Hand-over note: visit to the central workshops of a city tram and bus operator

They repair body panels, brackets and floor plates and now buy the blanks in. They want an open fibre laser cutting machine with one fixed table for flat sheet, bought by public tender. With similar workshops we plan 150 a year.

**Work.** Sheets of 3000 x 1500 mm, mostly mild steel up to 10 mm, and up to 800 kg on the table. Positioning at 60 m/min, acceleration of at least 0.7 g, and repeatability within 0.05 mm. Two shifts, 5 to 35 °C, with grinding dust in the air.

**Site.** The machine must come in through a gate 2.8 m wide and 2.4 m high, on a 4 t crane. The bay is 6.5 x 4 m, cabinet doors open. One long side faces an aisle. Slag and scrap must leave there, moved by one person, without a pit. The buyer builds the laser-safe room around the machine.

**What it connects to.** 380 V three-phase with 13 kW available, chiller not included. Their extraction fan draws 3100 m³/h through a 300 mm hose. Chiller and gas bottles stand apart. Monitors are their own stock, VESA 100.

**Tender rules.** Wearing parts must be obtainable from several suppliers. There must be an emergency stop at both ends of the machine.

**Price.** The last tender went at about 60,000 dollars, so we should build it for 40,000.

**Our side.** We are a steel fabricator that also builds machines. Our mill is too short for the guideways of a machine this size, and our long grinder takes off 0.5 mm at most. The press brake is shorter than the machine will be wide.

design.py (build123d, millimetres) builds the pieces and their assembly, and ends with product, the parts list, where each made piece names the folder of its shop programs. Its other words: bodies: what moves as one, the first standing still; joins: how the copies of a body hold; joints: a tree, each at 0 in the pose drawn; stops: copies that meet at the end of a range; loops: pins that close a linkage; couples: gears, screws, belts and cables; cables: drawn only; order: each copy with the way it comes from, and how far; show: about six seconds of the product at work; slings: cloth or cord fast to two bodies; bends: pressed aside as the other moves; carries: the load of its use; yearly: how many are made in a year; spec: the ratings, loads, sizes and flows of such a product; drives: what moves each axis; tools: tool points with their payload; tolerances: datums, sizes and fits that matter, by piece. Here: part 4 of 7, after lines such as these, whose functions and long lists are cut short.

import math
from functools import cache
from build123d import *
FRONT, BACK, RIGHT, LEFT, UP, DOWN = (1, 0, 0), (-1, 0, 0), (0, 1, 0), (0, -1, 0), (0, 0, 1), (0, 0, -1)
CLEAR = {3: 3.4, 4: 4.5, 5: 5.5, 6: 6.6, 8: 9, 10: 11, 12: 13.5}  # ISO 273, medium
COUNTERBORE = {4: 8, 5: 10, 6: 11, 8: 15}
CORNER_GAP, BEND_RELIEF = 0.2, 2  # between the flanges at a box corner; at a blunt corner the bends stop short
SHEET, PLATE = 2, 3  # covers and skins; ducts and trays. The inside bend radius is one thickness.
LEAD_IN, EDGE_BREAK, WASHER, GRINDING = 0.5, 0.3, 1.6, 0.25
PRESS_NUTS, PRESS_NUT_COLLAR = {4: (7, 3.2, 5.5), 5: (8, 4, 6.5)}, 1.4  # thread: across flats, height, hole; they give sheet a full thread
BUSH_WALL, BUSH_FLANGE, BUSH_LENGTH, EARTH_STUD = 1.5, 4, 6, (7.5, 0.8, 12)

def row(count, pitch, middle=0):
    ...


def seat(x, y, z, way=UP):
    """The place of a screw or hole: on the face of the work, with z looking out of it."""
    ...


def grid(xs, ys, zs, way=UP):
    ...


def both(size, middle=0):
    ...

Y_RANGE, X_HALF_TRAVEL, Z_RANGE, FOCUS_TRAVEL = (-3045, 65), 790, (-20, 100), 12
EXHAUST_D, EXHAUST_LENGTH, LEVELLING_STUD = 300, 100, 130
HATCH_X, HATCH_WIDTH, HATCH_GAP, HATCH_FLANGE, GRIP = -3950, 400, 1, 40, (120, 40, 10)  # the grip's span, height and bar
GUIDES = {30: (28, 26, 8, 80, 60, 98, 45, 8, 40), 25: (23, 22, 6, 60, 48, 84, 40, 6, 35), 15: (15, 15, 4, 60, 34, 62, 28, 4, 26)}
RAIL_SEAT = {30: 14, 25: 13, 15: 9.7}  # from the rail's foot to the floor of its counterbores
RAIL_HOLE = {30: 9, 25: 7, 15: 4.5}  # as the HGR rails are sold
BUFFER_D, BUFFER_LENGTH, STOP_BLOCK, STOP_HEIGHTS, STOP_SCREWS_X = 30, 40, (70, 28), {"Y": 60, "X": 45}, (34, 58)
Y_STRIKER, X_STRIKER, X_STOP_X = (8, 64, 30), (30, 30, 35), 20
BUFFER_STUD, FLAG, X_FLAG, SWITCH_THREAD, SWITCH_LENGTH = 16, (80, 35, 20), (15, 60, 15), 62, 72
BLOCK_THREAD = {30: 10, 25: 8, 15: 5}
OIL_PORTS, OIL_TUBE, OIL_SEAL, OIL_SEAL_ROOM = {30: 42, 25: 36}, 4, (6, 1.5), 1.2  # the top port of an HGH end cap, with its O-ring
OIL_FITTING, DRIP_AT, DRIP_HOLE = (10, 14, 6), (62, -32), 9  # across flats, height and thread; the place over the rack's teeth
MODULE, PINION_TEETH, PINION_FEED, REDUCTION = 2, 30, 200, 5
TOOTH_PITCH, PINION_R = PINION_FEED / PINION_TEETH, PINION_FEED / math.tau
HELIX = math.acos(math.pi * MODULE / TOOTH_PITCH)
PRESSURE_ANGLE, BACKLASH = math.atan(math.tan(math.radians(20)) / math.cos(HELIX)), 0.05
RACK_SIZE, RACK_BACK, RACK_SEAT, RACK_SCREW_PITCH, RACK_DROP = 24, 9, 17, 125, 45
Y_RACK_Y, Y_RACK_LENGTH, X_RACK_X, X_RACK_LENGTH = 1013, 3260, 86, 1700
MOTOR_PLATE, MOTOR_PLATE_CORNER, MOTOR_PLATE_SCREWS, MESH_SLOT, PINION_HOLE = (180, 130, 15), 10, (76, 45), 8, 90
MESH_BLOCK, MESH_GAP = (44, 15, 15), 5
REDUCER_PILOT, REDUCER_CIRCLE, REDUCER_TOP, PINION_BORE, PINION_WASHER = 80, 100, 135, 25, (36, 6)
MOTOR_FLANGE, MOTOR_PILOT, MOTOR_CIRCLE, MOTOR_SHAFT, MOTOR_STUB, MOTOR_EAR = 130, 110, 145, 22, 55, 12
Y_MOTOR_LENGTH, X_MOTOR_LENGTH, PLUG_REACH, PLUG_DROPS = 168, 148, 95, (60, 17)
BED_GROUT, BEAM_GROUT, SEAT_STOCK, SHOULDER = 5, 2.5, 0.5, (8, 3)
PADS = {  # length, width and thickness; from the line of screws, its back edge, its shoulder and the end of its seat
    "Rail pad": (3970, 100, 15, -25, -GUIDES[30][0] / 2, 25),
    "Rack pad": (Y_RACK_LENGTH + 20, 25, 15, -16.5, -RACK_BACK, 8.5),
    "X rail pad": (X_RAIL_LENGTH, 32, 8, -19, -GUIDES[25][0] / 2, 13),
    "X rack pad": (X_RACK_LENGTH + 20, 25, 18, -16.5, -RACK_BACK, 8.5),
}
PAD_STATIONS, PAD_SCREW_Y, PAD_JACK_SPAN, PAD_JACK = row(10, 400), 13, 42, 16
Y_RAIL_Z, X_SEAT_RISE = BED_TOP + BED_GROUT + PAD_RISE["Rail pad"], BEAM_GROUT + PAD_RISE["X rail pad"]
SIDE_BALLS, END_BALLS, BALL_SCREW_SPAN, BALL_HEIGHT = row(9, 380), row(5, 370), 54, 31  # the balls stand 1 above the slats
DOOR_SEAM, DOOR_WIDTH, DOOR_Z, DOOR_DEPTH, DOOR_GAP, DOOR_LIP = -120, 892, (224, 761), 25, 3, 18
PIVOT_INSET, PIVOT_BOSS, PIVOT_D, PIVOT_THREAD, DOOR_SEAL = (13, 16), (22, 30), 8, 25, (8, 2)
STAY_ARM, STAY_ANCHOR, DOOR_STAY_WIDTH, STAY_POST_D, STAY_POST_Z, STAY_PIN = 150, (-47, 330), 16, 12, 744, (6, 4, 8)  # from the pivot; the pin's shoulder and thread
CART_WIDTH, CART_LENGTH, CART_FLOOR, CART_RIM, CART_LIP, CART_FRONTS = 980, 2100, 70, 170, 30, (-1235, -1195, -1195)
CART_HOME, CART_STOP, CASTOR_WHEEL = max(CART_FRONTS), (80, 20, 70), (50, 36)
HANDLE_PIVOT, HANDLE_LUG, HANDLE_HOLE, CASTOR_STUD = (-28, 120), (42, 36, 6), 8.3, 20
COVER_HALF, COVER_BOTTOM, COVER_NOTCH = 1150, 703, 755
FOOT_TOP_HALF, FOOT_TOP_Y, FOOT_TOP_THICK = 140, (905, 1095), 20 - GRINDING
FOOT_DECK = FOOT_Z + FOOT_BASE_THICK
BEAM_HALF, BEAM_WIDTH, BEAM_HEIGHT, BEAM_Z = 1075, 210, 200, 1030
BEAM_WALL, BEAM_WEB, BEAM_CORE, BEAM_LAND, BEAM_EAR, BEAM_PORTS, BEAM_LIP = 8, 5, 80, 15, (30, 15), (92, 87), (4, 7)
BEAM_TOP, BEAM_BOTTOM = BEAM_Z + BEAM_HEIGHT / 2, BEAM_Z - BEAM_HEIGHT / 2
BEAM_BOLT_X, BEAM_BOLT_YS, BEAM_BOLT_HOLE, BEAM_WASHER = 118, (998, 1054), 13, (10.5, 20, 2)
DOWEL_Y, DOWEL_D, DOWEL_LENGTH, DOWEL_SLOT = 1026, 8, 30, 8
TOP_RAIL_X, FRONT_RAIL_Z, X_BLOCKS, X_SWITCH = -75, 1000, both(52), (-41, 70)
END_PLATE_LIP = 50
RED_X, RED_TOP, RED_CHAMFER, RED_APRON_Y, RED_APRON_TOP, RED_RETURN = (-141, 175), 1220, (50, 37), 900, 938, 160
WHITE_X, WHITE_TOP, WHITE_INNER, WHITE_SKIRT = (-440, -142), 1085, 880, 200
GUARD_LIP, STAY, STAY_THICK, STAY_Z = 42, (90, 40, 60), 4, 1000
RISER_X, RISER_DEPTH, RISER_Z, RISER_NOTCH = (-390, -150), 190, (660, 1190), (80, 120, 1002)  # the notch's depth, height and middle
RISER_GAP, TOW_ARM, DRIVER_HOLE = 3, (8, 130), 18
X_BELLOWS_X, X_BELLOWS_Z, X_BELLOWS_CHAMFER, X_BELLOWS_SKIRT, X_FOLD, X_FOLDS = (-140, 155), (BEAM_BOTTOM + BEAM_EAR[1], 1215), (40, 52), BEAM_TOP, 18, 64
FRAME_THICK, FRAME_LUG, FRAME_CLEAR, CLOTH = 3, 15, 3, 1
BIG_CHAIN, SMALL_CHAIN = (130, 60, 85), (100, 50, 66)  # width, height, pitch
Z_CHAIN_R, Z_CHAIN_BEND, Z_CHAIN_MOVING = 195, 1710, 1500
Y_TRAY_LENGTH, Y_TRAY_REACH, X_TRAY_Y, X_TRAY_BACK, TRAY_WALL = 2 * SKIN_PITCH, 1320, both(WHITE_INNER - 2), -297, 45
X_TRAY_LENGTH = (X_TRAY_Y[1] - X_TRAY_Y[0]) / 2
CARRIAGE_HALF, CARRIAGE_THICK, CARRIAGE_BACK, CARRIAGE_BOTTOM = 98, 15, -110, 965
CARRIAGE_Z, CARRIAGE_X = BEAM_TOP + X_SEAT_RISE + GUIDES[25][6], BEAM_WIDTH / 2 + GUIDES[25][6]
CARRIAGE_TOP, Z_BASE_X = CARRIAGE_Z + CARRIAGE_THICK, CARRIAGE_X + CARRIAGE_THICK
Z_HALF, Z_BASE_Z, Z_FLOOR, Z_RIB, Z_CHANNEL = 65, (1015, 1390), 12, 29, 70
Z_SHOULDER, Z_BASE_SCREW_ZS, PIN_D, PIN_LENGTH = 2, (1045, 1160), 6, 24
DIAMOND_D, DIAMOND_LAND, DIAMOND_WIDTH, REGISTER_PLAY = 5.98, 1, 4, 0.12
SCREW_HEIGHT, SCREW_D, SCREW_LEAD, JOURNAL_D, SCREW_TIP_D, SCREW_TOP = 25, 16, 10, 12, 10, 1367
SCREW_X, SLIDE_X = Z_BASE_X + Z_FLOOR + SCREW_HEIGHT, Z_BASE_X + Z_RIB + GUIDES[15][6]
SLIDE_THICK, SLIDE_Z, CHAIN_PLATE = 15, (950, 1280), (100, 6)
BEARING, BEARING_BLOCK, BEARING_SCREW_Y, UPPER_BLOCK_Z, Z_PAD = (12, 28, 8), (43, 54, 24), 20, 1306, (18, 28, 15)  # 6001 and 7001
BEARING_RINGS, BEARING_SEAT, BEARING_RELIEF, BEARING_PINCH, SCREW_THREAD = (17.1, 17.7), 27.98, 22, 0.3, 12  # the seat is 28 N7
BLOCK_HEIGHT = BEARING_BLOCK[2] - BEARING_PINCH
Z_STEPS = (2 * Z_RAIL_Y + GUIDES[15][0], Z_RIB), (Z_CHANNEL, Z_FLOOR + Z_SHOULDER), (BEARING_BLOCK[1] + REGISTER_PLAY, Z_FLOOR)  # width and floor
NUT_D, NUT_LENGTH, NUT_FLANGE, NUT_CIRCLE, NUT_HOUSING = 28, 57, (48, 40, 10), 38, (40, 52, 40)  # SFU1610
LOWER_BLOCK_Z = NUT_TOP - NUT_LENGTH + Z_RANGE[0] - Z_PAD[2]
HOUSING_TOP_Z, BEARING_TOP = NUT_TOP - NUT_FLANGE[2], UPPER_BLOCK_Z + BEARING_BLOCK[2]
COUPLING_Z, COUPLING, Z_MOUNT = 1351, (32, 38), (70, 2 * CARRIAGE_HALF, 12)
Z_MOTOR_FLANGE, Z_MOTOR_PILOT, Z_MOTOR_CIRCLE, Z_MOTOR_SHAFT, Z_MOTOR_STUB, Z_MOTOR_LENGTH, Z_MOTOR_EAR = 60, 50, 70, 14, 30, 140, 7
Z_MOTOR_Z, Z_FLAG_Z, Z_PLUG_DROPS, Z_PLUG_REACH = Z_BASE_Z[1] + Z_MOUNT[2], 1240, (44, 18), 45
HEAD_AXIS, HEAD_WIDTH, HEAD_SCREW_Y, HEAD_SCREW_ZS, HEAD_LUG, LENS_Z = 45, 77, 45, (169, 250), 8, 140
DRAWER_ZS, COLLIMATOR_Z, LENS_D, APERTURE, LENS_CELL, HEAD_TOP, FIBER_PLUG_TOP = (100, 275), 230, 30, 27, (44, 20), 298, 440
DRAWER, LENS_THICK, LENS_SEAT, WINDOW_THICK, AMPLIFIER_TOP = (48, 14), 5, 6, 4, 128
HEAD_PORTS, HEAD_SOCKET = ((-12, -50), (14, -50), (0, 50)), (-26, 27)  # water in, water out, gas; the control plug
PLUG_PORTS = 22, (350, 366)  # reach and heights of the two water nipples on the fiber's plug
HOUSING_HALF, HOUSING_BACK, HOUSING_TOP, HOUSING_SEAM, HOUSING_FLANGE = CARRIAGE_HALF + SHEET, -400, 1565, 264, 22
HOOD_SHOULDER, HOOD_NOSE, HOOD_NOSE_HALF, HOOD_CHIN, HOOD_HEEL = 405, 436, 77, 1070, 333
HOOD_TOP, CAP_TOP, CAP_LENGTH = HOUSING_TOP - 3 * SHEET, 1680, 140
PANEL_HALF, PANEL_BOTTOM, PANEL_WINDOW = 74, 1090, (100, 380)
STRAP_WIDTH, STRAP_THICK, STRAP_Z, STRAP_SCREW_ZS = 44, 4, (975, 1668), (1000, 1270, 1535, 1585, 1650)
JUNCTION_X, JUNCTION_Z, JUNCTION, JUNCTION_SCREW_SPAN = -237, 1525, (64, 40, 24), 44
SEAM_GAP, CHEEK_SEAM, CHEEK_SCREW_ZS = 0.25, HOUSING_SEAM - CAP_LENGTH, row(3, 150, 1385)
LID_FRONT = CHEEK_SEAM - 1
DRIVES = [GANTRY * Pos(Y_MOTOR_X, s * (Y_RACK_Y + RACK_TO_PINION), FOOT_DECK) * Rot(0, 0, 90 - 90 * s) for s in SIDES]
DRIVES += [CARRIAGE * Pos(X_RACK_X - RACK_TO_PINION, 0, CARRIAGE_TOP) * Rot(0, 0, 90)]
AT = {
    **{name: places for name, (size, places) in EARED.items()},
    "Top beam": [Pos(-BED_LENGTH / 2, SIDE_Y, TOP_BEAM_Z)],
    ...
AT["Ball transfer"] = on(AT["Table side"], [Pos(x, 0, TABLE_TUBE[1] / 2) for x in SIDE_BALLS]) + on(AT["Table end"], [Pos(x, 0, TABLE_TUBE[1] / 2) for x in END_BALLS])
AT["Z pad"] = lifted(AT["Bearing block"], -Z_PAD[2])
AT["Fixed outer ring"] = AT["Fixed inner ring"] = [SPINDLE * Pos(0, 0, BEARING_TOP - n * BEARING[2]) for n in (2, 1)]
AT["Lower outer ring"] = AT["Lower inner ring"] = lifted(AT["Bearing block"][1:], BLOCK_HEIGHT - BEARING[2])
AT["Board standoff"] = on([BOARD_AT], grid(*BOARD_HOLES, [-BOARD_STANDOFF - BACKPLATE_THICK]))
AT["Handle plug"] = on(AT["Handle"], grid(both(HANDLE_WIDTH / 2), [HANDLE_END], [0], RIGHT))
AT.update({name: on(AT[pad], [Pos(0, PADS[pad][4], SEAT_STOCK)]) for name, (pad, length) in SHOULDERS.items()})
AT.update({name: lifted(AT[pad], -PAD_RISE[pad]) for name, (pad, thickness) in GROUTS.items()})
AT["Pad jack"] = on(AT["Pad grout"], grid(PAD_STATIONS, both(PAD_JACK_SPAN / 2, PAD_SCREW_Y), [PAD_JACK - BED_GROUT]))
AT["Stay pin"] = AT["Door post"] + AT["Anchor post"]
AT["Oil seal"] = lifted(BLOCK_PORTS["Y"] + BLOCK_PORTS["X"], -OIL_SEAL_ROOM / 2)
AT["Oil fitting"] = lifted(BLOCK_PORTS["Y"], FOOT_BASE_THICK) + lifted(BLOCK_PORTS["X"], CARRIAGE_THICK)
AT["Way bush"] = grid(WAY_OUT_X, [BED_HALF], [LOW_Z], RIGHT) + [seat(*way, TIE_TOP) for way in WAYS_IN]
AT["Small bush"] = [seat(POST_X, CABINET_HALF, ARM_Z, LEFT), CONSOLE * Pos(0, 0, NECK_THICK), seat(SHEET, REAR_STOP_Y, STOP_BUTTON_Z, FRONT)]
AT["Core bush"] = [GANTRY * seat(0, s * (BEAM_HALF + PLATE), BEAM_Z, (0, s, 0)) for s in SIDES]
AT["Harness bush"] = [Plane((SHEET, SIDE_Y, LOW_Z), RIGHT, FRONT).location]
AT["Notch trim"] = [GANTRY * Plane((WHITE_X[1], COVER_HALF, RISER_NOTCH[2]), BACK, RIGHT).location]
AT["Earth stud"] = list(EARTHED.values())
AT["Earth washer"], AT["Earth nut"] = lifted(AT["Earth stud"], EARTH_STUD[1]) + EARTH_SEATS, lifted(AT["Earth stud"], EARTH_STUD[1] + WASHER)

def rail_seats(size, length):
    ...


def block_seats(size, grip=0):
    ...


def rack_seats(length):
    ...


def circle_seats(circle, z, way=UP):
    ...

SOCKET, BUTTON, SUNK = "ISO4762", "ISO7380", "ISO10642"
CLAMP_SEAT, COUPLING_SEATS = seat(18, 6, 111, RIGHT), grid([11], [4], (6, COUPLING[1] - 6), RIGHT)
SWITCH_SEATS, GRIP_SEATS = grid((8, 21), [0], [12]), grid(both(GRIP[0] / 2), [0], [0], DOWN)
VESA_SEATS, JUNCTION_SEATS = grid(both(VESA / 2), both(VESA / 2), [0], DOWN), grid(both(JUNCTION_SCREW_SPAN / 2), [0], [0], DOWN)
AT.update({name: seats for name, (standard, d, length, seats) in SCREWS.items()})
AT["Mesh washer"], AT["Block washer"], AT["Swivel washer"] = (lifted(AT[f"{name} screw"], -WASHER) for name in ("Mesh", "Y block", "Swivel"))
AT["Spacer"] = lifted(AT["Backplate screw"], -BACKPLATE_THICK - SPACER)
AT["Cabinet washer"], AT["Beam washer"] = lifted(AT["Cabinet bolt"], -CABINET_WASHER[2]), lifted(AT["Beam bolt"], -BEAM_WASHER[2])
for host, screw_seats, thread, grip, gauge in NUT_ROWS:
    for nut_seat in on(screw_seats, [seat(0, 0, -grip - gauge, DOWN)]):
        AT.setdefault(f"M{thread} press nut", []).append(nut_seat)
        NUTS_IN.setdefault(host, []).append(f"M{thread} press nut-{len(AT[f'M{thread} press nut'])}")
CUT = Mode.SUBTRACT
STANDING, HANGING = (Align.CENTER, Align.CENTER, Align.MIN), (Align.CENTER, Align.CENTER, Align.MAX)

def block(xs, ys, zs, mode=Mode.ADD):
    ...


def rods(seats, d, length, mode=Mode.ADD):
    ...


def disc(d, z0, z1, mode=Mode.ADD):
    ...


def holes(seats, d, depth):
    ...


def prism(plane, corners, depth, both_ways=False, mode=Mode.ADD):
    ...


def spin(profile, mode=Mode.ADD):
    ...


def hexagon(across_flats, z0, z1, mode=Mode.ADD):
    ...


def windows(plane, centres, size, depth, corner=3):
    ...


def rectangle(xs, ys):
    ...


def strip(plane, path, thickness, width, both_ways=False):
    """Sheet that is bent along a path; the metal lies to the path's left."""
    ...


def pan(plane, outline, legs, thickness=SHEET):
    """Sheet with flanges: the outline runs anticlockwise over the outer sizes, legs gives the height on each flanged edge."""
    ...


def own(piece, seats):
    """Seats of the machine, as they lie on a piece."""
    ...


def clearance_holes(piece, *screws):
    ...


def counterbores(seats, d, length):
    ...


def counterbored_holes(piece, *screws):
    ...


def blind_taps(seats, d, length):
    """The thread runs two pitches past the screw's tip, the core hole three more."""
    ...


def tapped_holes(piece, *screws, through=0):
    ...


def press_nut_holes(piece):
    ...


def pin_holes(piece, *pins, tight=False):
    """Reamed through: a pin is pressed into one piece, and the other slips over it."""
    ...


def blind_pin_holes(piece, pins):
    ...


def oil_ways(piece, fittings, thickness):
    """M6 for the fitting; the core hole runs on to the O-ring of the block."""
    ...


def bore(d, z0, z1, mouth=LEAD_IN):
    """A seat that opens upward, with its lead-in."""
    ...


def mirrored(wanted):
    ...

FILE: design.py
def beam_section():
    """A hollow core, eight webs, thick lands under rails, rack and stops, and a ledge with a lip for each leg of the bellows."""
    (length, pad_width, thickness, pad_back), valley = PADS["X rail pad"][:4], X_FOLD + CLOTH + 1
    half_w, half_h, land_z, groove = BEAM_WIDTH / 2, BEAM_HEIGHT / 2, FRONT_RAIL_Z - BEAM_Z + pad_back + pad_width / 2, pad_width + 4
    with BuildSketch() as rooms:
        Rectangle(BEAM_WIDTH - 2 * BEAM_WALL, BEAM_HEIGHT - 2 * BEAM_WALL)
        Circle(BEAM_CORE / 2, mode=CUT)
        for angle in (0, 90, *both(math.degrees(math.atan2(BEAM_PORTS[1], BEAM_PORTS[0])))):
            Rectangle(2 * BEAM_WIDTH, BEAM_WEB, rotation=angle, mode=CUT)
        with GridLocations(2 * BEAM_PORTS[0], 2 * BEAM_PORTS[1], 2, 2):
            Rectangle(20, 20, mode=CUT)
        with Locations(*[(x, half_h) for x in (TOP_RAIL_X, X_STOP_X, X_RACK_X)]):
            Rectangle(36, 2 * BEAM_LAND, mode=CUT)
        with Locations((half_w, land_z)):
            Rectangle(2 * (X_SEAT_RISE + BEAM_LAND), groove + 2 * BEAM_WEB, mode=CUT)
        Circle(BEAM_CORE / 2 - BEAM_WEB)
        fillet(rooms.vertices().filter_by(lambda v: Vector(v).length > BEAM_CORE / 2 - 1), 1.5)
    with BuildSketch() as section:
        Rectangle(BEAM_WIDTH, BEAM_HEIGHT)
        with Locations((0, BEAM_EAR[1] / 2 - half_h)):
            Rectangle(BEAM_WIDTH + 2 * BEAM_EAR[0], BEAM_EAR[1])
        for way, crest, z in zip((-1, 1), X_BELLOWS_X, (half_h, BEAM_EAR[1] - half_h)):
            with Locations(((way * (half_w - 5) + crest) / 2, z - BEAM_WEB / 2)):
                Rectangle(abs(crest) - 5 - half_w, BEAM_WEB)
            with Locations((crest - way * (valley + BEAM_LIP[0] / 2), z + BEAM_LIP[1] / 2)):
                Rectangle(*BEAM_LIP)
        with Locations((half_w, land_z)):
            Rectangle(2 * X_SEAT_RISE, groove, mode=CUT)
        fillet(section.vertices(), 1.5)
        add(rooms.sketch, mode=CUT)
    return section.sketch


def make_beam():
    """Nothing is seated on its raw faces: rails and rack lie on ground pads, and it stands on two moulded soles."""
    with BuildPart() as beam:
        extrude(Plane.XZ * beam_section(), BEAM_HALF, both=True)
        holes(own("Beam", AT["Beam washer"]), BEAM_BOLT_HOLE, BEAM_EAR[1])
        rods(own("Beam", AT["Dowel"]), DOWEL_D - 0.02, DOWEL_LENGTH, CUT)
        tapped_holes("Beam", "X rail screw", "X rack screw", "X stop screw", "X flag screw", "X tray screw", "Stay screw", "End plate screw")
    return beam.part


def make_beam_sole():
    """Both soles are moulded on to the beam in one plane, by the jig that holds its three pads."""
    with BuildPart() as sole:
        block(both(BEAM_WIDTH / 2 + BEAM_EAR[0] - 2), (FOOT_TOP_Y[0], BEAM_HALF), both(BEAM_GROUT / 2))
        holes(own("Beam sole", AT["Beam washer"]), BEAM_BOLT_HOLE, 2 * BEAM_EAR[1])
        rods(own("Beam sole", AT["Dowel"]), CLEAR[DOWEL_D], DOWEL_LENGTH, CUT)
    return sole.part


def make_x_tray():
    reach = X_TRAY_BACK + BEAM_WIDTH / 2 + SHEET
    with BuildPart() as tray:
        strip(Plane.XZ, [(0, -TRAY_WALL), (0, 0), (reach, 0), (reach, TRAY_WALL)], SHEET, X_TRAY_LENGTH / 2 - 0.5, True)
        clearance_holes("X tray", "X tray screw")
        press_nut_holes("X tray")
    return tray.part


def make_motor_plate():
    """A screw draws it along its slots to set the backlash."""
    with BuildPart() as plate:
        Box(*MOTOR_PLATE, align=STANDING)
        fillet(plate.edges().filter_by(Axis.Z), MOTOR_PLATE_CORNER)
        bore(REDUCER_PILOT + 0.02, 0, MOTOR_PLATE[2])
        with BuildSketch():
            with GridLocations(2 * MOTOR_PLATE_SCREWS[0], 2 * MOTOR_PLATE_SCREWS[1], 2, 2):
                SlotCenterToCenter(MESH_SLOT, CLEAR[8], rotation=90)
        extrude(amount=MOTOR_PLATE[2], mode=CUT)
        counterbored_holes("Motor plate", "Reducer screw")
        tapped_holes("Motor plate", "Draw screw")
        holes([seat(*DRIP_AT, MOTOR_PLATE[2])], 6, MOTOR_PLATE[2])  # M6
    return plate.part


def make_mesh_block():
    with BuildPart() as anchor:
        Box(*MESH_BLOCK, align=STANDING)
        clearance_holes("Mesh block", "Mesh block screw", "Draw screw")
    return anchor.part


def make_pinion_washer():
    with BuildPart() as washer:
        disc(PINION_WASHER[0], 0, PINION_WASHER[1])
        with Locations((0, 0, PINION_WASHER[1])):
            CounterSinkHole(CLEAR[8] / 2, 9, counter_sink_angle=90)
    return washer.part


def end_plate(side):
    """It closes the beam and the red cover's back, and holds the X bellows."""
    (back, front), top, (run, drop) = RED_X, RED_TOP - SHEET, RED_CHAMFER
    name, edge = "Right end plate" if side > 0 else "Left end plate", front - SHEET - 1
    outline = [(back, BEAM_BOTTOM + 2), (edge, BEAM_BOTTOM + 2), (edge, top - drop), (edge - run, top), (back, top)]
    pan(Plane.XZ.offset(BEAM_HALF), outline, {3: END_PLATE_LIP, 4: COVER_HALF - SHEET - 1 - BEAM_HALF}, PLATE)
    block((edge - run - 4, front), (-COVER_HALF, 0), (top - 2 * PLATE, top), CUT)
    block((back, back + 2 * PLATE), (-COVER_HALF, 0), (BEAM_BOTTOM, WHITE_TOP + 2), CUT)
    holes([seat(0, -BEAM_HALF, BEAM_Z, RIGHT)], BEAM_CORE - 2 * BEAM_WEB, PLATE)
    mirrored(side > 0)
    clearance_holes(name, "End plate screw")
    press_nut_holes(name)


def make_right_end_plate():
    with BuildPart() as plate:
        end_plate(1)
    return plate.part


def make_left_end_plate():
    with BuildPart() as plate:
        end_plate(-1)
    return plate.part


def end_cover(side):
    """Its lower lip runs on from the motor cover's, so that no hand gets under it to the pinion."""
    (back, front), (run, drop), depth = RED_X, RED_CHAMFER, COVER_HALF - BEAM_HALF
    name, relief = "Right end cover" if side > 0 else "Left end cover", BEAM_HALF - 2 * SHEET
    outline = [(back, COVER_BOTTOM), (front, COVER_BOTTOM), (front, RED_TOP - drop), (front - run, RED_TOP), (back, RED_TOP)]
    pan(Plane.XZ.offset(-COVER_HALF), outline, {0: GUARD_LIP, **dict.fromkeys((1, 2, 3), depth)})
    pan(Plane((front, 0, 0), LEFT, BACK), rectangle((-relief, -RED_APRON_Y), (COVER_NOTCH, RED_APRON_TOP)), {1: RED_RETURN, 2: front - FOOT_TOP_HALF - 2})
    block((front - SHEET, front), (relief, BEAM_HALF), (COVER_NOTCH, RED_APRON_TOP - 4 * SHEET))
    block((0, FOOT_TOP_HALF), both(SHEET, RED_APRON_Y), (BEAM_BOTTOM - 2, RED_APRON_TOP), CUT)
    mirrored(side < 0)
    clearance_holes(name, "End cover screw", "Cover top screw")
    press_nut_holes(name)


def make_right_end_cover():
    with BuildPart() as cover:
        end_cover(1)
    return cover.part


def make_left_end_cover():
    with BuildPart() as cover:
        end_cover(-1)
    return cover.part

def motor_cover(side):
    """Its lower lip keeps fingers from the pinion."""
    (back, front), depth = WHITE_X, COVER_HALF - WHITE_INNER
    name = "Right motor cover" if side > 0 else "Left motor cover"
    pan(Plane.XZ.offset(-COVER_HALF), rectangle(WHITE_X, (COVER_BOTTOM, WHITE_TOP)), {0: GUARD_LIP, 2: depth / 2, 3: depth})
    pan(Plane((0, 0, WHITE_TOP), FRONT, DOWN), rectangle((back + SHEET + CORNER_GAP, front), (-BEAM_HALF, -WHITE_INNER)), {2: WHITE_SKIRT})
    block((back, back + SHEET), (0, BEAM_HALF), (COVER_BOTTOM, COVER_NOTCH), CUT)
    mirrored(side < 0)
    clearance_holes(name, "Motor cover screw")
    press_nut_holes(name)


def make_right_motor_cover():
    """The cables and the tow arm pass through open notches, so that the cover slides off them."""
    depth, height, z = RISER_NOTCH
    with BuildPart() as cover:
        motor_cover(1)
        windows(Plane.XZ.offset(-COVER_HALF), [(WHITE_X[1], z)], (2 * depth, height), SHEET, 8)
        windows(Plane.XZ.offset(-COVER_HALF), [(WHITE_X[1], FOOT_DECK + TOW_ARM[1] / 2)], (2 * (TOW_ARM[0] + RISER_GAP), TOW_ARM[1] + 2 * RISER_GAP), SHEET)
    return cover.part


def make_left_motor_cover():
    with BuildPart() as cover:
        motor_cover(-1)
    return cover.part


def make_cover_stay():
    """It ties the top of a motor cover to the beam."""
    length, width, height = STAY
    with BuildPart() as stay:
        strip(Plane.XY, [(0, -width), (0, 0), (-length, 0)], STAY_THICK, height / 2, True)
        clearance_holes("Cover stay", "Stay screw", "Skirt screw")
    return stay.part


def chain_window(piece, flange, chain):
    windows(Plane(own(piece, AT[flange])[0]), [(0, 0)], (chain[0] - 6, chain[1] - 6), PLATE)


def make_cable_riser():
    """It hangs on the tow arm, clear of the motor cover."""
    back, front = RISER_X
    with BuildPart() as riser:
        strip(Plane.XY.offset(RISER_Z[0]), [(front, RISER_GAP), (front, RISER_DEPTH), (back, RISER_DEPTH), (back, RISER_GAP)], PLATE, RISER_Z[1] - RISER_Z[0])
        chain_window("Cable riser", "Y chain flange", BIG_CHAIN)
        rods(own("Cable riser", AT["Motor cover screw"]), DRIVER_HOLE, RISER_DEPTH, CUT)
        press_nut_holes("Cable riser")
    return riser.part


def make_riser_floor():
    with BuildPart() as floor:
        block(RISER_X, (RISER_GAP, RISER_DEPTH), (RISER_Z[0] - PLATE, RISER_Z[0]))
    return floor.part


# Carriage and Z module

def make_carriage_top():
    with BuildPart() as plate:
        block((CARRIAGE_BACK, CARRIAGE_X), both(CARRIAGE_HALF), (0, CARRIAGE_THICK))
        holes(own("Carriage top", DRIVES[2:]), PINION_HOLE, CARRIAGE_THICK)
        holes(own("Carriage top", AT["X switch nut"][::2]), CLEAR[12], CARRIAGE_THICK)
        oil_ways("Carriage top", AT["Oil fitting"], CARRIAGE_THICK)
        holes(own("Carriage top", AT["Drip fitting"]), DRIP_HOLE, MOTOR_PLATE[2] + CARRIAGE_THICK)
        blind_pin_holes("Carriage top", "Carriage pin")
        tapped_holes("Carriage top", "Mesh block screw", "Distributor screw", through=30)
        counterbored_holes("Carriage top", "Top block screw", "X striker screw")
        tapped_holes("Carriage top", "Mesh screw", "Carriage screw", "Housing screw")
        blind_taps(own("Carriage top", AT["Earth screw"][:1]), 6, 12)
    return plate.part


def make_carriage_front():
    with BuildPart() as plate:
        block((0, CARRIAGE_THICK), both(CARRIAGE_HALF), (0, CARRIAGE_TOP - CARRIAGE_BOTTOM))
        counterbored_holes("Carriage front", "Front block screw", "Carriage screw")
        oil_ways("Carriage front", AT["Oil fitting"], CARRIAGE_THICK)
        pin_holes("Carriage front", "Carriage pin")
        pin_holes("Carriage front", "Z base pin", tight=True)
        tapped_holes("Carriage front", "Z base screw")
    return plate.part


def make_z_base():
    """The rails lie against its shoulders, the bearing blocks in the register of its floor."""
    length = Z_BASE_Z[1] - Z_BASE_Z[0]
    with BuildPart() as base:
        block((0, Z_RIB + Z_SHOULDER), both(Z_HALF), (0, length))
        for width, floor in Z_STEPS:
            block((floor, Z_RIB + Z_SHOULDER), both(width / 2), (0, length), CUT)
        pin_holes("Z base", "Z base pin")
        blind_pin_holes("Z base", "Z mount pin")
        counterbored_holes("Z base", "Z base screw")
        tapped_holes("Z base", "Z rail screw", "Z mount screw", "Z switch screw")
        tapped_holes("Z base", "Bearing block screw", through=50)
    return base.part


def make_bearing_block():
    """The fixed pair stands a little proud of it, so that the cap clamps the rings."""
    depth, width, height = BEARING_BLOCK
    with BuildPart() as housing:
        block((-SCREW_HEIGHT, depth - SCREW_HEIGHT), both(width / 2), (0, BLOCK_HEIGHT))
        bore(BEARING_SEAT, height - 2 * BEARING[2], BLOCK_HEIGHT)
        disc(BEARING_RELIEF, 0, height, CUT)
        counterbores(own("Bearing block", AT["Bearing block screw"][:2]), 5, depth)
        tapped_holes("Bearing block", "Bearing cap screw")
    return housing.part


def make_bearing_cap():
    with BuildPart() as cap:
        Box(34, BEARING_BLOCK[1], PLATE, align=STANDING)
        fillet(cap.edges().filter_by(Axis.Z), 6)
        disc(BEARING_RELIEF + 1, 0, PLATE, CUT)
        clearance_holes("Bearing cap", "Bearing cap screw")
    return cap.part


def make_nut_housing():
    with BuildPart() as housing:
        Box(*NUT_HOUSING, align=HANGING)
        bore(NUT_D + 0.02, -NUT_HOUSING[2], 0)
        tapped_holes("Nut housing", "Ball nut screw", "Nut housing screw")
    return housing.part


def make_z_motor_mount():
    depth, width, thickness = Z_MOUNT
    with BuildPart() as mount:
        block((Z_BASE_X - SCREW_X, Z_BASE_X - SCREW_X + depth), both(width / 2), (0, thickness))
        bore(Z_MOTOR_PILOT + 0.02, 0, thickness)
        clearance_holes("Z motor mount", "Z mount screw")
        pin_holes("Z motor mount", "Z mount pin")
        tapped_holes("Z motor mount", "Z motor screw", through=20)
        tapped_holes("Z motor mount", "Brace screw")
    return mount.part


def make_z_slide():
    with BuildPart() as slide:
        block((0, SLIDE_THICK), both(Z_HALF), (0, SLIDE_Z[1] - SLIDE_Z[0]))
        counterbored_holes("Z slide", "Z block screw", "Nut housing screw")
        tapped_holes("Z slide", "Head screw", "Chain plate screw", through=25)
        tapped_holes("Z slide", "Z flag", "Earth screw")
        pin_holes("Z slide", "Head pin", "Diamond pin", tight=True)
    return slide.part


def make_chain_plate():
    with BuildPart() as plate:
        block((0, CHAIN_PLATE[1]), both(CHAIN_PLATE[0] / 2), (-30, Z_CHAIN_MOVING - SLIDE_Z[1]))
        fillet(plate.edges().filter_by(Axis.X), 5)
        clearance_holes("Chain plate", "Chain plate screw")
        tapped_holes("Chain plate", "Z chain foot screw")
    return plate.part


def housing_side(side):
    name = "Right housing side" if side > 0 else "Left housing side"
    back, top, front, lap = HOUSING_BACK + SHEET, HOUSING_TOP - SHEET, CHEEK_SEAM - SEAM_GAP, X_BELLOWS_X[0] - 5
    outline = [(back, X_BELLOWS_Z[1]), (lap, X_BELLOWS_Z[1]), (lap, CARRIAGE_Z), (front, CARRIAGE_Z), (front, top), (back, top)]
    pan(Plane.XZ.offset(-HOUSING_HALF), outline, {4: HOUSING_FLANGE, 5: HOUSING_FLANGE})
    mirrored(side < 0)
    clearance_holes(name, "Housing screw", "Cheek screw")
    press_nut_holes(name)


def make_right_housing_side():
    with BuildPart() as side:
        housing_side(1)
    return side.part


def make_left_housing_side():
    with BuildPart() as side:
        housing_side(-1)
        chain_window("Left housing side", "X chain flange", BIG_CHAIN)
        clearance_holes("Left housing side", "Junction screw")
    return side.part


def make_housing_cheek():
    """The flank of the Z module, between the motor housing and the hood."""
    with BuildPart() as cheek:
        block((CHEEK_SEAM + SEAM_GAP, HOUSING_SEAM - SEAM_GAP), (0, SHEET), (CARRIAGE_BOTTOM, HOOD_TOP))
        block((CHEEK_SEAM, CARRIAGE_X - 5), (0, SHEET), (CARRIAGE_BOTTOM, CARRIAGE_Z), CUT)
        clearance_holes("Housing cheek", "Cheek screw", "Brace screw", "Strap screw")
        press_nut_holes("Housing cheek")
    return cheek.part


def make_cheek_strap():
    with BuildPart() as strap:
        block(both(STRAP_WIDTH / 2), (-STRAP_THICK, 0), (CHEEK_SCREW_ZS[0] - 15, CHEEK_SCREW_ZS[-1] + 15))
        tapped_holes("Cheek strap", "Cheek screw")
    return strap.part


def make_housing_lid():
    with BuildPart() as lid:
        strip(Plane.XZ, [(LID_FRONT, HOUSING_TOP), (HOUSING_BACK, HOUSING_TOP), (HOUSING_BACK, X_BELLOWS_Z[1])], SHEET, HOUSING_HALF - 1, True)
        chain_window("Housing lid", "Z chain flange", SMALL_CHAIN)
        clearance_holes("Housing lid", "Lid screw")
        press_nut_holes("Housing lid")
    return lid.part


def make_cover_strap():
    with BuildPart() as strap:
        block(both(STRAP_WIDTH / 2), (-STRAP_THICK, 0), STRAP_Z)
        tapped_holes("Cover strap", "Strap screw", "Hood screw", "Cap screw")
    return strap.part


def make_hood():
    flank = [(HOUSING_SEAM + SEAM_GAP, HOUSING_HALF), (HOOD_SHOULDER, HOUSING_HALF), (HOOD_NOSE, HOOD_NOSE_HALF)]
    chin = [(HOOD_HEEL, CARRIAGE_BOTTOM), (HOOD_NOSE, CARRIAGE_BOTTOM), (HOOD_NOSE, HOOD_CHIN), (HOOD_SHOULDER - 5, HOOD_CHIN)]
    with BuildPart() as hood:
        strip(Plane.XY.offset(CARRIAGE_BOTTOM), [(x, -y) for x, y in flank] + flank[::-1], SHEET, HOOD_TOP - CARRIAGE_BOTTOM)
        prism(Plane.XZ, chin, HOUSING_HALF + 1, True, CUT)
        windows(Plane.YZ.offset(HOOD_NOSE), [(0, (PANEL_BOTTOM + HOOD_TOP) / 2)], PANEL_WINDOW, SHEET, 10)
        clearance_holes("Hood", "Hood screw")
        press_nut_holes("Hood")
    return hood.part


def make_hood_panel():
    """It comes off for the fiber plug and the window drawers."""
    face = HOOD_NOSE + SHEET
    with BuildPart() as panel:
        strip(Plane.XZ, [(face, PANEL_BOTTOM), (face, HOUSING_TOP), (HOUSING_SEAM + CAP_LENGTH + 1, HOUSING_TOP)], SHEET, PANEL_HALF, True)
        clearance_holes("Hood panel", "Hood panel screw")
    return panel.part


def make_cap_half():
    with BuildPart() as cap:
        pan(Plane((0, 0, 0), FRONT, DOWN), rectangle((SEAM_GAP, CAP_LENGTH), both(HOUSING_HALF)), dict.fromkeys((0, 1, 2), CAP_TOP - HOOD_TOP - 2 * SEAM_GAP))
        windows(Plane.XY, [(0, 0)], (SMALL_CHAIN[1] + 14, SMALL_CHAIN[0] + 14), SHEET, 5)
        clearance_holes("Cap half", "Cap screw")
    return cap.part


# Bought: standard parts

def shank(d, length):
    return [(0, -length), (d / 2 - 0.6, -length), (d / 2, 0.6 - length)]


@cache
def make_screw(standard, d, length):
    with BuildPart() as screw:
        if standard == SOCKET:
            head, key = {3: (5.5, 2.5), 4: (7, 3), 5: (8.5, 4), 6: (10, 5), 8: (13, 6), 10: (16, 8), 12: (18, 10)}[d]
            top = d
            spin(shank(d, length) + [(d / 2, 0), (head / 2, 0), (head / 2, 0.9 * d), (head / 2 - 0.1 * d, d), (0, d)])
        elif standard == BUTTON:
            head, key = {4: (7.6, 2.5), 5: (9.5, 3), 6: (10.5, 4), 8: (14, 5)}[d]
            top = 0.55 * d
            with BuildSketch(Plane.XZ):
                with BuildLine():
                    Polyline((0.35 * d, top), (0, top), *shank(d, length), (d / 2, 0), (head / 2, 0), (head / 2, 0.15 * top))
                    RadiusArc((head / 2, 0.15 * top), (0.35 * d, top), -0.7 * head)
                make_face()
            revolve(axis=Axis.Z)
        else:
            top, key = 0, 0.6 * d
            spin(shank(d, length) + [(d / 2, -0.62 * d), (1.12 * d, 0), (0, 0)])
        hexagon(key, top - 0.33 * d, top, CUT)
    return screw.part


def make_nut(d, across_flats, height):
    with BuildPart() as nut:
        hexagon(across_flats, 0, height)
        disc(d, 0, height, CUT)
    return nut.part


def make_lock_nut():
    """Its collar bears on the inner ring alone."""
    with BuildPart() as nut:
        disc(BEARING_RINGS[0], 0, 4)
        hexagon(19, 4, SCREW_THREAD - 1)
        disc(JOURNAL_D, 0, SCREW_THREAD, CUT)
    return nut.part


def make_earth_stud():
    flange, thickness, length = EARTH_STUD
    with BuildPart() as stud:
        disc(flange, 0, thickness)
        disc(6, 0, length)
    return stud.part


def make_bush(d, length=BUSH_LENGTH):
    with BuildPart() as bush:
        disc(d, -length, 0)
        disc(d + 2 * BUSH_WALL, 0, BUSH_FLANGE)
        disc(d - 2 * BUSH_WALL, -length, BUSH_FLANGE, CUT)
    return bush.part


def edge_trim(width, height, corner):
    for grown, reach in ((0, -BUSH_LENGTH), (BUSH_WALL, SHEET)):
        with BuildSketch() as rim:
            RectangleRounded(width + 2 * grown, height + 2 * grown, corner + grown)
            RectangleRounded(width - 2 * BUSH_WALL, height - 2 * BUSH_WALL, corner - BUSH_WALL, mode=CUT)
        extrude(rim.sketch, reach)


def make_window_trim(width, height):
    with BuildPart() as trim:
        edge_trim(width - 0.02, height - 0.02, 10)
    return trim.part


def make_notch_trim():
    with BuildPart() as trim:
        edge_trim(2 * RISER_NOTCH[0], RISER_NOTCH[1], 8)
        split(bisect_by=Plane.YZ.offset(RISER_X[1] - WHITE_X[1] + 24))
    return trim.part


def make_door_seal(length):
    """Its lip is drawn as it lies on the doors' rims; free, it stands 1.5 further in"""
    foot, thickness = DOOR_SEAL
    with BuildPart() as seal:
        block(both(length / 2), (0, DOOR_GAP + foot), (-thickness, 0))
    return seal.part


def make_press_nut(d):
    (across_flats, height, collar), reach = PRESS_NUTS[d], PRESS_NUT_COLLAR
    with BuildPart() as nut:
        hexagon(across_flats, 0, height)
        disc(collar, -reach, 0)
        disc(d, -reach, height, CUT)
    return nut.part


def make_ring(inside, outside, height):
    with BuildPart() as ring:
        disc(outside, 0, height)
        disc(inside, 0, height, CUT)
    return ring.part


def make_dowel(d=PIN_D, length=PIN_LENGTH):
    with BuildPart() as dowel:
        disc(d, 0, length)
        chamfer(dowel.edges().filter_by(GeomType.CIRCLE), d / 10)
    return dowel.part


def make_diamond_pin():
    """Its two lands keep the head upright; toward the round pin it is relieved, and takes 0.12 of error in the holes' distance."""
    land, reach = DIAMOND_LAND / 2, math.sqrt(DIAMOND_D ** 2 - DIAMOND_LAND ** 2) / 2
    relief = [(land, reach), (DIAMOND_WIDTH / 2, 0), (land, -reach), (PIN_D, -PIN_D), (PIN_D, PIN_D)]
    with BuildPart() as pin:
        disc(PIN_D, 0, SLIDE_THICK)
        disc(DIAMOND_D, SLIDE_THICK, PIN_LENGTH)
        rims = pin.edges().filter_by(GeomType.CIRCLE).sort_by(Axis.Z)
        chamfer([rims[0], rims[-1]], LEAD_IN)
        for way in (FRONT, BACK):
            prism(Plane((0, 0, SLIDE_THICK), way, UP), relief, PIN_LENGTH, mode=CUT)
    return pin.part


def make_pad_jack():
    with BuildPart() as jack:
        spin(shank(8, PAD_JACK) + [(4, 0), (0, 0)])
        hexagon(4, -4, 0, CUT)
    return jack.part


def make_stay_pin():
    d, shoulder, thread = STAY_PIN
    with BuildPart() as pin:
        spin(shank(5, thread) + [(2.5, 0), (d / 2, 0), (d / 2, shoulder), (5, shoulder), (5, shoulder + 4.5), (0, shoulder + 4.5)])
        hexagon(3, shoulder + 2, shoulder + 4.5, CUT)
    return pin.part


def make_oil_seal():
    """Drawn free; the plate squeezes it by a fifth."""
    with BuildPart() as ring:
        Torus(sum(OIL_SEAL) / 2, OIL_SEAL[1] / 2)
    return ring.part


def make_oil_fitting():
    across_flats, height, thread = OIL_FITTING
    with BuildPart() as fitting:
        hexagon(across_flats, 0, height)
        disc(6, -thread, 0)
        disc(OIL_TUBE, -thread, height, CUT)
    return fitting.part


def make_hatch_grip():
    span, height, d = GRIP
    with BuildPart() as grip:
        with BuildLine(Plane.XZ) as path:
            FilletPolyline((-span / 2, 0), (-span / 2, height), (span / 2, height), (span / 2, 0), radius=1.5 * d)
        with BuildSketch(Plane.XY.shift_origin((-span / 2, 0, 0))):
            Circle(d / 2)
        sweep(path=path.wire())
        holes(GRIP_SEATS, 5, 12)
    return grip.part


def make_pivot_pin():
    with BuildPart() as pin:
        spin(shank(PIVOT_D, 40) + [(PIVOT_D / 2, -PIVOT_THREAD), (5, -PIVOT_THREAD), (5, 0), (0, 0)])
        hexagon(5, -5, 0, CUT)
    return pin.part


def make_levelling_foot():
    with BuildPart() as foot:
        spin([(0, 0), (42, 0), (42, 10), (20, 22), (12, 22), (12, LEVELLING_STUD), (0, LEVELLING_STUD)])
        hexagon(30, 22, 36)
    return foot.part


def make_buffer():
    with BuildPart() as buffer:
        spin(shank(8, BUFFER_STUD) + [(4, 0), (BUFFER_D / 2, 0), (BUFFER_D / 2, BUFFER_LENGTH - 2), (BUFFER_D / 2 - 2, BUFFER_LENGTH), (0, BUFFER_LENGTH)])
    return buffer.part


def make_ball_transfer():
    """The ball is drawn fast in its cup"""
    with BuildPart() as unit:
        with BuildSketch():
            Polygon((-40, 0), (0, -28), (40, 0), (0, 28), align=None)
            fillet(vertices(), 9)
        extrude(amount=SHEET)
        spin([(0, 0), (21, 0), (21, 12), (18, 19), (12, 24), (0, 24)])
        with Locations((0, 0, BALL_HEIGHT - 12.7)):
            Sphere(12.7)
        holes(grid(both(BALL_SCREW_SPAN / 2), [0], [SHEET]), CLEAR[5], SHEET)
    return unit.part


def make_castor():
    """Wheel and swivel are drawn fast in their fork"""
    d, width = CASTOR_WHEEL
    with BuildPart() as castor:
        rods([seat(-width / 2, 0, d / 2, FRONT)], d, width)
        for x in (-width / 2 - PLATE, width / 2):
            prism(Plane.YZ.offset(x), [(-8, 18), (8, 18), (20, CART_FLOOR - 12), (-20, CART_FLOOR - 12)], PLATE)
        disc(60, CART_FLOOR - 12, CART_FLOOR)
        disc(12, CART_FLOOR, CART_FLOOR + CASTOR_STUD)
    return castor.part


# Bought: guides and drives

def rail_profile(size, play=0):
    half, height = GUIDES[size][0] / 2 + play, GUIDES[size][1]
    flank = [(half, 0), (half, 0.3 * height), (0.72 * half + play, 0.45 * height), (0.72 * half + play, 0.6 * height), (half, 0.75 * height), (half, height + play)]
    return flank + [(-y, z) for y, z in flank[::-1]]


def make_rail(size, length):
    with BuildPart() as rail:
        prism(Plane.YZ, rail_profile(size), length / 2, True)
        holes(rail_seats(size, length), RAIL_HOLE[size], RAIL_SEAT[size])
        rods(rail_seats(size, length), {30: 14, 25: 11, 15: 7.5}[size], size, CUT)
    return rail.part


def make_guide_block(size):
    width, length, height, thread = GUIDES[size][4:8]
    with BuildPart() as guide:
        block(both(0.36 * length), both(width / 2), (0.2 * size, height))
        block(both(length / 2), both(width / 2 - 1), (0.2 * size, height - 1))  # end caps with wipers
        prism(Plane.YZ, rail_profile(size, 0.01), length, True, CUT)
        holes(block_seats(size), thread, BLOCK_THREAD[size])
        if size in OIL_PORTS:
            holes([seat(OIL_PORTS[size], 0, height)], OIL_SEAL[0] + 2 * OIL_SEAL[1], OIL_SEAL_ROOM)
            holes([seat(OIL_PORTS[size], 0, height)], 2, height / 2)
    return guide.part


def make_rack(length):
    count, pitch_line, slope = round(length / TOOTH_PITCH), RACK_SIZE - RACK_BACK - MODULE, math.tan(PRESSURE_ANGLE)
    root, tip, lean = -1.25 * MODULE, MODULE, RACK_SIZE * math.tan(HELIX)
    gap = [(way * (TOOTH_PITCH / 4 + BACKLASH / 2 + y * slope), pitch_line + y) for way, y in ((1, tip), (1, root), (-1, root), (-1, tip))]
    teeth = [(middle + x, y) for middle in row(count, -TOOTH_PITCH) for x, y in gap]
    with BuildPart() as rack:
        with BuildSketch(Plane.XY.shift_origin((-lean / 2, 0, 0))):
            Polygon((-length / 2, -RACK_BACK), (length / 2, -RACK_BACK), (length / 2, pitch_line + tip), *teeth, (-length / 2, pitch_line + tip), align=None)
        extrude(amount=math.hypot(lean, RACK_SIZE), dir=(lean, 0, RACK_SIZE))
        counterbores(rack_seats(length), 6, RACK_SEAT)
    return rack.part


def keyway(z0, z1, mode):
    """DIN 6885, 8 x 7"""
    block(both(4), (0, PINION_BORE / 2 + 3 + 0.2 * (mode == CUT)), (z0, z1), mode)


def make_pinion():
    base = PINION_R * math.cos(PRESSURE_ANGLE)
    twist = math.degrees(RACK_SIZE * math.tan(HELIX) / PINION_R)

    def flank(radius, middle, way):
        roll = math.acos(min(base / radius, 1))
        angle = middle + way * (math.pi / 2 / PINION_TEETH - BACKLASH / 2 / PINION_R + math.tan(PRESSURE_ANGLE) - PRESSURE_ANGLE - math.tan(roll) + roll)
        return radius * math.sin(angle), -radius * math.cos(angle)

    radii = [PINION_R + k * MODULE for k in (-1.25, -0.8, 0, 0.5, 1)]
    middles = [math.tau * k / PINION_TEETH - math.radians(twist / 2) for k in range(PINION_TEETH)]
    with BuildSketch(Plane.XY.offset(-RACK_DROP)) as section:
        with BuildLine():
            for middle, following in zip(middles, middles[1:] + middles[:1]):
                ThreePointArc(*[flank(r, middle, -1) for r in radii[1:2] + radii[2::2]])
                Line(flank(radii[-1], middle, -1), flank(radii[-1], middle, 1))
                ThreePointArc(*[flank(r, middle, 1) for r in radii[1:2] + radii[2::2]])
                Polyline(flank(radii[1], middle, 1), flank(radii[0], middle, 1), flank(radii[0], following, -1), flank(radii[1], following, -1))
        make_face()
    with BuildPart() as pinion:
        add(Solid.extrude_linear_with_rotation(section.sketch.face(), (0, 0, -RACK_DROP), (0, 0, RACK_SIZE), twist))
        disc(PINION_BORE, -RACK_DROP - 1, 0, CUT)
        keyway(-RACK_DROP - 1, 0, CUT)
    return pinion.part


def make_reducer_case():
    """Output: pilot 80, four M8 on 100. Input: the 130 servo flange."""
    face = MOTOR_PLATE[2]
    with BuildPart() as case:
        disc(REDUCER_PILOT, face - 4, face)
        disc(115, face, 90)
        prism(Plane.XY.offset(90), chamfered_square(MOTOR_FLANGE, 8), REDUCER_TOP - 90)
        spin([(0, 0), (17.52, 0), (17.52, 33), (46, 33), (46, 70), (15.02, 70), (15.02, 77), (30, 77), (30, REDUCER_TOP - 6),
              (MOTOR_PILOT / 2 + 0.01, REDUCER_TOP - 6), (MOTOR_PILOT / 2 + 0.01, REDUCER_TOP), (0, REDUCER_TOP)], CUT)
        rods([CLAMP_SEAT], 14, MOTOR_FLANGE, CUT)  # the way to the clamp screw
        holes(circle_seats(REDUCER_CIRCLE, face, DOWN), 8, 17)
        holes(circle_seats(MOTOR_CIRCLE, REDUCER_TOP), 8, 17)
    return case.part


def make_reducer_output():
    """Shaft, key, carrier and three planets."""
    shoulder = RACK_SIZE - RACK_DROP
    with BuildPart() as output:
        spin([(0, 0.5 - RACK_DROP), (PINION_BORE / 2 - LEAD_IN, 0.5 - RACK_DROP), (PINION_BORE / 2, 1 - RACK_DROP), (PINION_BORE / 2, shoulder), (17.5, shoulder), (17.5, 33.1), (44, 33.1), (44, 50), (0, 50)])
        keyway(3 - RACK_DROP, shoulder - 2, Mode.ADD)
        rods([Rot(0, 0, turn) * Pos(28.7, 0, 50) for turn in (0, 120, 240)], 34, 18)
        holes([seat(0, 0, -RACK_DROP, DOWN)], 8, 22)
    return output.part


def make_reducer_input():
    """Sun and clamping hub."""
    with BuildPart() as hub:
        spin([(0, 52), (11.25, 52), (11.25, 70), (15, 70), (15, 77.1), (25, 77.1), (25, 122), (MOTOR_SHAFT / 2, 122), (MOTOR_SHAFT / 2, 79), (0, 79)])
        block((0, 25), both(0.75), (100, 122), CUT)
        rods([CLAMP_SEAT], COUNTERBORE[6], 25, CUT)
        holes([CLAMP_SEAT], CLEAR[6], 6)
        holes([CLAMP_SEAT], 6, 30)
    return hub.part


def chamfered_square(size, corner):
    half, flat = size / 2, size / 2 - corner
    return [(half, -flat), (half, flat), (flat, half), (-flat, half), (-half, flat), (-half, -flat), (-flat, -half), (flat, -half)]


def stator(flange, pilot, circle, shaft, ear, length, screw):
    spigot = 3 if flange < 100 else 5
    disc(pilot, -spigot, 0)
    prism(Plane.XY, chamfered_square(flange, 0.04 * flange), ear)
    prism(Plane.XY.offset(ear), chamfered_square(flange, 0.3 * flange), length - ear - 34)
    disc(0.8 * flange, length - 34, length)  # encoder
    spin([(0, -spigot), (shaft / 2 + 0.02, -spigot), (shaft / 2 + 0.02, 22), (0.28 * flange, 22), (0.28 * flange, length - 55), (shaft / 2 + 0.02, length - 55), (shaft / 2 + 0.02, length - 10), (0, length - 10)], CUT)
    holes(circle_seats(circle, ear), CLEAR[screw], ear)


def make_stator(length):
    with BuildPart() as motor:
        stator(MOTOR_FLANGE, MOTOR_PILOT, MOTOR_CIRCLE, MOTOR_SHAFT, MOTOR_EAR, length, 8)
        for drop, d in zip(PLUG_DROPS, (30, 24)):  # keyed plugs for power and encoder
            rods([seat(45, 0, length - drop, FRONT)], d, PLUG_REACH - 45)
    return motor.part


def make_z_stator():
    with BuildPart() as motor:
        stator(Z_MOTOR_FLANGE, Z_MOTOR_PILOT, Z_MOTOR_CIRCLE, Z_MOTOR_SHAFT, Z_MOTOR_EAR, Z_MOTOR_LENGTH, 5)
        for drop in Z_PLUG_DROPS:  # keyed plugs for power with brake, and encoder
            block((-Z_PLUG_REACH, -20), both(9), both(8, Z_MOTOR_LENGTH - drop))
    return motor.part


def make_rotor(flange, shaft, stub, length):
    core = 0.28 * flange - 0.5
    with BuildPart() as rotor:
        spin([(0, -stub), (shaft / 2 - LEAD_IN, -stub), (shaft / 2, LEAD_IN - stub), (shaft / 2, 22.1), (core, 22.1), (core, length - 55.1), (shaft / 2, length - 55.1), (shaft / 2, length - 12), (0, length - 12)])
    return rotor.part


def make_ball_screw():
    """Its ball track is left undrawn"""
    foot, neck, top = BEARING[2] - BLOCK_HEIGHT, BEARING_TOP - 2 * BEARING[2] - LOWER_BLOCK_Z, SCREW_TOP - LOWER_BLOCK_Z
    body, journal, tip, thread_end = SCREW_D / 2, JOURNAL_D / 2, SCREW_TIP_D / 2, neck + 2 * BEARING[2] + SCREW_THREAD
    with BuildPart() as screw:
        spin([(0, foot - 10), (journal - LEAD_IN, foot - 10), (journal, foot - 10 + LEAD_IN), (journal, foot), (body, foot), (body, neck), (journal, neck),
              (journal, thread_end), (tip, thread_end), (tip, top - LEAD_IN), (tip - LEAD_IN, top), (0, top)])
    return screw.part


def make_ball_nut():
    with BuildPart() as nut:
        disc(NUT_FLANGE[0], 0, NUT_FLANGE[2])
        block(both(NUT_FLANGE[1] / 2), both(NUT_FLANGE[0]), (0, NUT_FLANGE[2]), Mode.INTERSECT)
        disc(NUT_D, NUT_FLANGE[2] - NUT_LENGTH, 0)
        disc(SCREW_D + 0.04, -NUT_LENGTH, NUT_LENGTH, CUT)
        clearance_holes("Ball nut", "Ball nut screw")
    return nut.part


def make_coupling():
    d, length = COUPLING
    with BuildPart() as coupling:
        spin([(SCREW_TIP_D / 2, 0), (d / 2, 0), (d / 2, 13), (d / 2 - 3, 13), (d / 2 - 3, length - 13), (d / 2, length - 13), (d / 2, length),
              (Z_MOTOR_SHAFT / 2, length), (Z_MOTOR_SHAFT / 2, length / 2), (SCREW_TIP_D / 2, length / 2)])
        for z in (0, length - 13):
            block((0, d), both(0.5), (z, z + 13), CUT)
        rods(COUPLING_SEATS, COUNTERBORE[4], d, CUT)
        holes(COUPLING_SEATS, CLEAR[4], 4)
        holes(COUPLING_SEATS, 4, d)
    return coupling.part


def make_switch():
    with BuildPart() as switch:
        disc(12, 0, SWITCH_THREAD)
        disc(8, SWITCH_THREAD, SWITCH_LENGTH)
    return switch.part


def make_z_switch():
    with BuildPart() as switch:
        block((2, SLIDE_X - Z_BASE_X - 1), both(8), (0, 12))
        holes(SWITCH_SEATS, CLEAR[3], 12)
    return switch.part


def make_junction_box():
    with BuildPart() as box:
        Box(*JUNCTION, align=STANDING)
        holes(JUNCTION_SEATS, 5, 11)
    return box.part

# Bought: the cutting head

def make_cutting_head():
    """From the top: QBH socket with the fiber's plug, body with water and gas ports, height sensor with its amplifier."""
    half, back = HEAD_WIDTH / 2, HEAD_LUG - HEAD_AXIS
    with BuildPart() as head:
        block((back, half), both(half), (68, HEAD_TOP))
        chamfer(head.edges().filter_by(Axis.Z), 3)
        block((-HEAD_AXIS, back), both(half), (HEAD_SCREW_ZS[0] - 14, HEAD_SCREW_ZS[1] + 14))
        for z in HEAD_SCREW_ZS:
            prism(Plane.YZ.offset(-HEAD_AXIS), [(half, z - 14), (52, z - 6), (52, z + 6), (half, z + 14), (-half, z + 14), (-52, z + 6), (-52, z - 6), (-half, z - 14)], HEAD_LUG)
        spin([(0, 22), (14, 22), (14, 24), (17, 24), (19, 33), (30, 33), (30, 68), (0, 68)])
        spin([(0, HEAD_TOP), (20.5, HEAD_TOP), (20.5, 330), (13, 337), (13, 375), (10, 380), (10, 425), (5, FIBER_PLUG_TOP), (0, FIBER_PLUG_TOP)])
        block(both(14, 5), (-half - 20, -half), (78, AMPLIFIER_TOP))
        for x, y in HEAD_PORTS:
            block(both(7, x), (math.copysign(half, y), y + math.copysign(7, y)), (HEAD_TOP - 26, HEAD_TOP - 12))
            rods([seat(x, y, HEAD_TOP - 12)], 12, 12)
        rods([seat(*HEAD_SOCKET, HEAD_TOP)], 14, 14)
        rods(grid([0], [0], PLUG_PORTS[1], LEFT), 10, PLUG_PORTS[0])
        spin([(0, 0), (4, 0), (4, 30), (APERTURE / 2, 70), (APERTURE / 2, HEAD_TOP), (0, HEAD_TOP)], CUT)
        disc(LENS_CELL[0] + 0.04, LENS_Z - FOCUS_TRAVEL, LENS_Z + LENS_CELL[1] + FOCUS_TRAVEL, CUT)
        disc(LENS_D, COLLIMATOR_Z, COLLIMATOR_Z + LENS_THICK, CUT)
        for z in DRAWER_ZS:
            block((-DRAWER[0] / 2, half), both(DRAWER[0] / 2), (z, z + DRAWER[1]), CUT)
        clearance_holes("Cutting head", "Head screw")
        rods(own("Cutting head", AT["Head pin"] + AT["Diamond pin"]), PIN_D + 0.02, PIN_LENGTH + 1, CUT)
    return head.part


def make_window_drawer():
    width, height = DRAWER
    with BuildPart() as drawer:
        block((-width / 2, HEAD_WIDTH / 2), both(width / 2), (0, height))
        block((HEAD_WIDTH / 2, HEAD_WIDTH / 2 + 3), both(34), (-3, height + 3))
        rods(grid([HEAD_WIDTH / 2 + 3], both(27), [height / 2], FRONT), 10, 6)
        disc(APERTURE, 0, height, CUT)
        disc(LENS_D, 5, 5 + WINDOW_THICK, CUT)
    return drawer.part


def make_focus_carriage():
    with BuildPart() as carriage:
        disc(LENS_CELL[0], 0, LENS_CELL[1])
        disc(APERTURE, 0, LENS_CELL[1], CUT)
        disc(LENS_D, LENS_SEAT, LENS_SEAT + LENS_THICK, CUT)
    return carriage.part
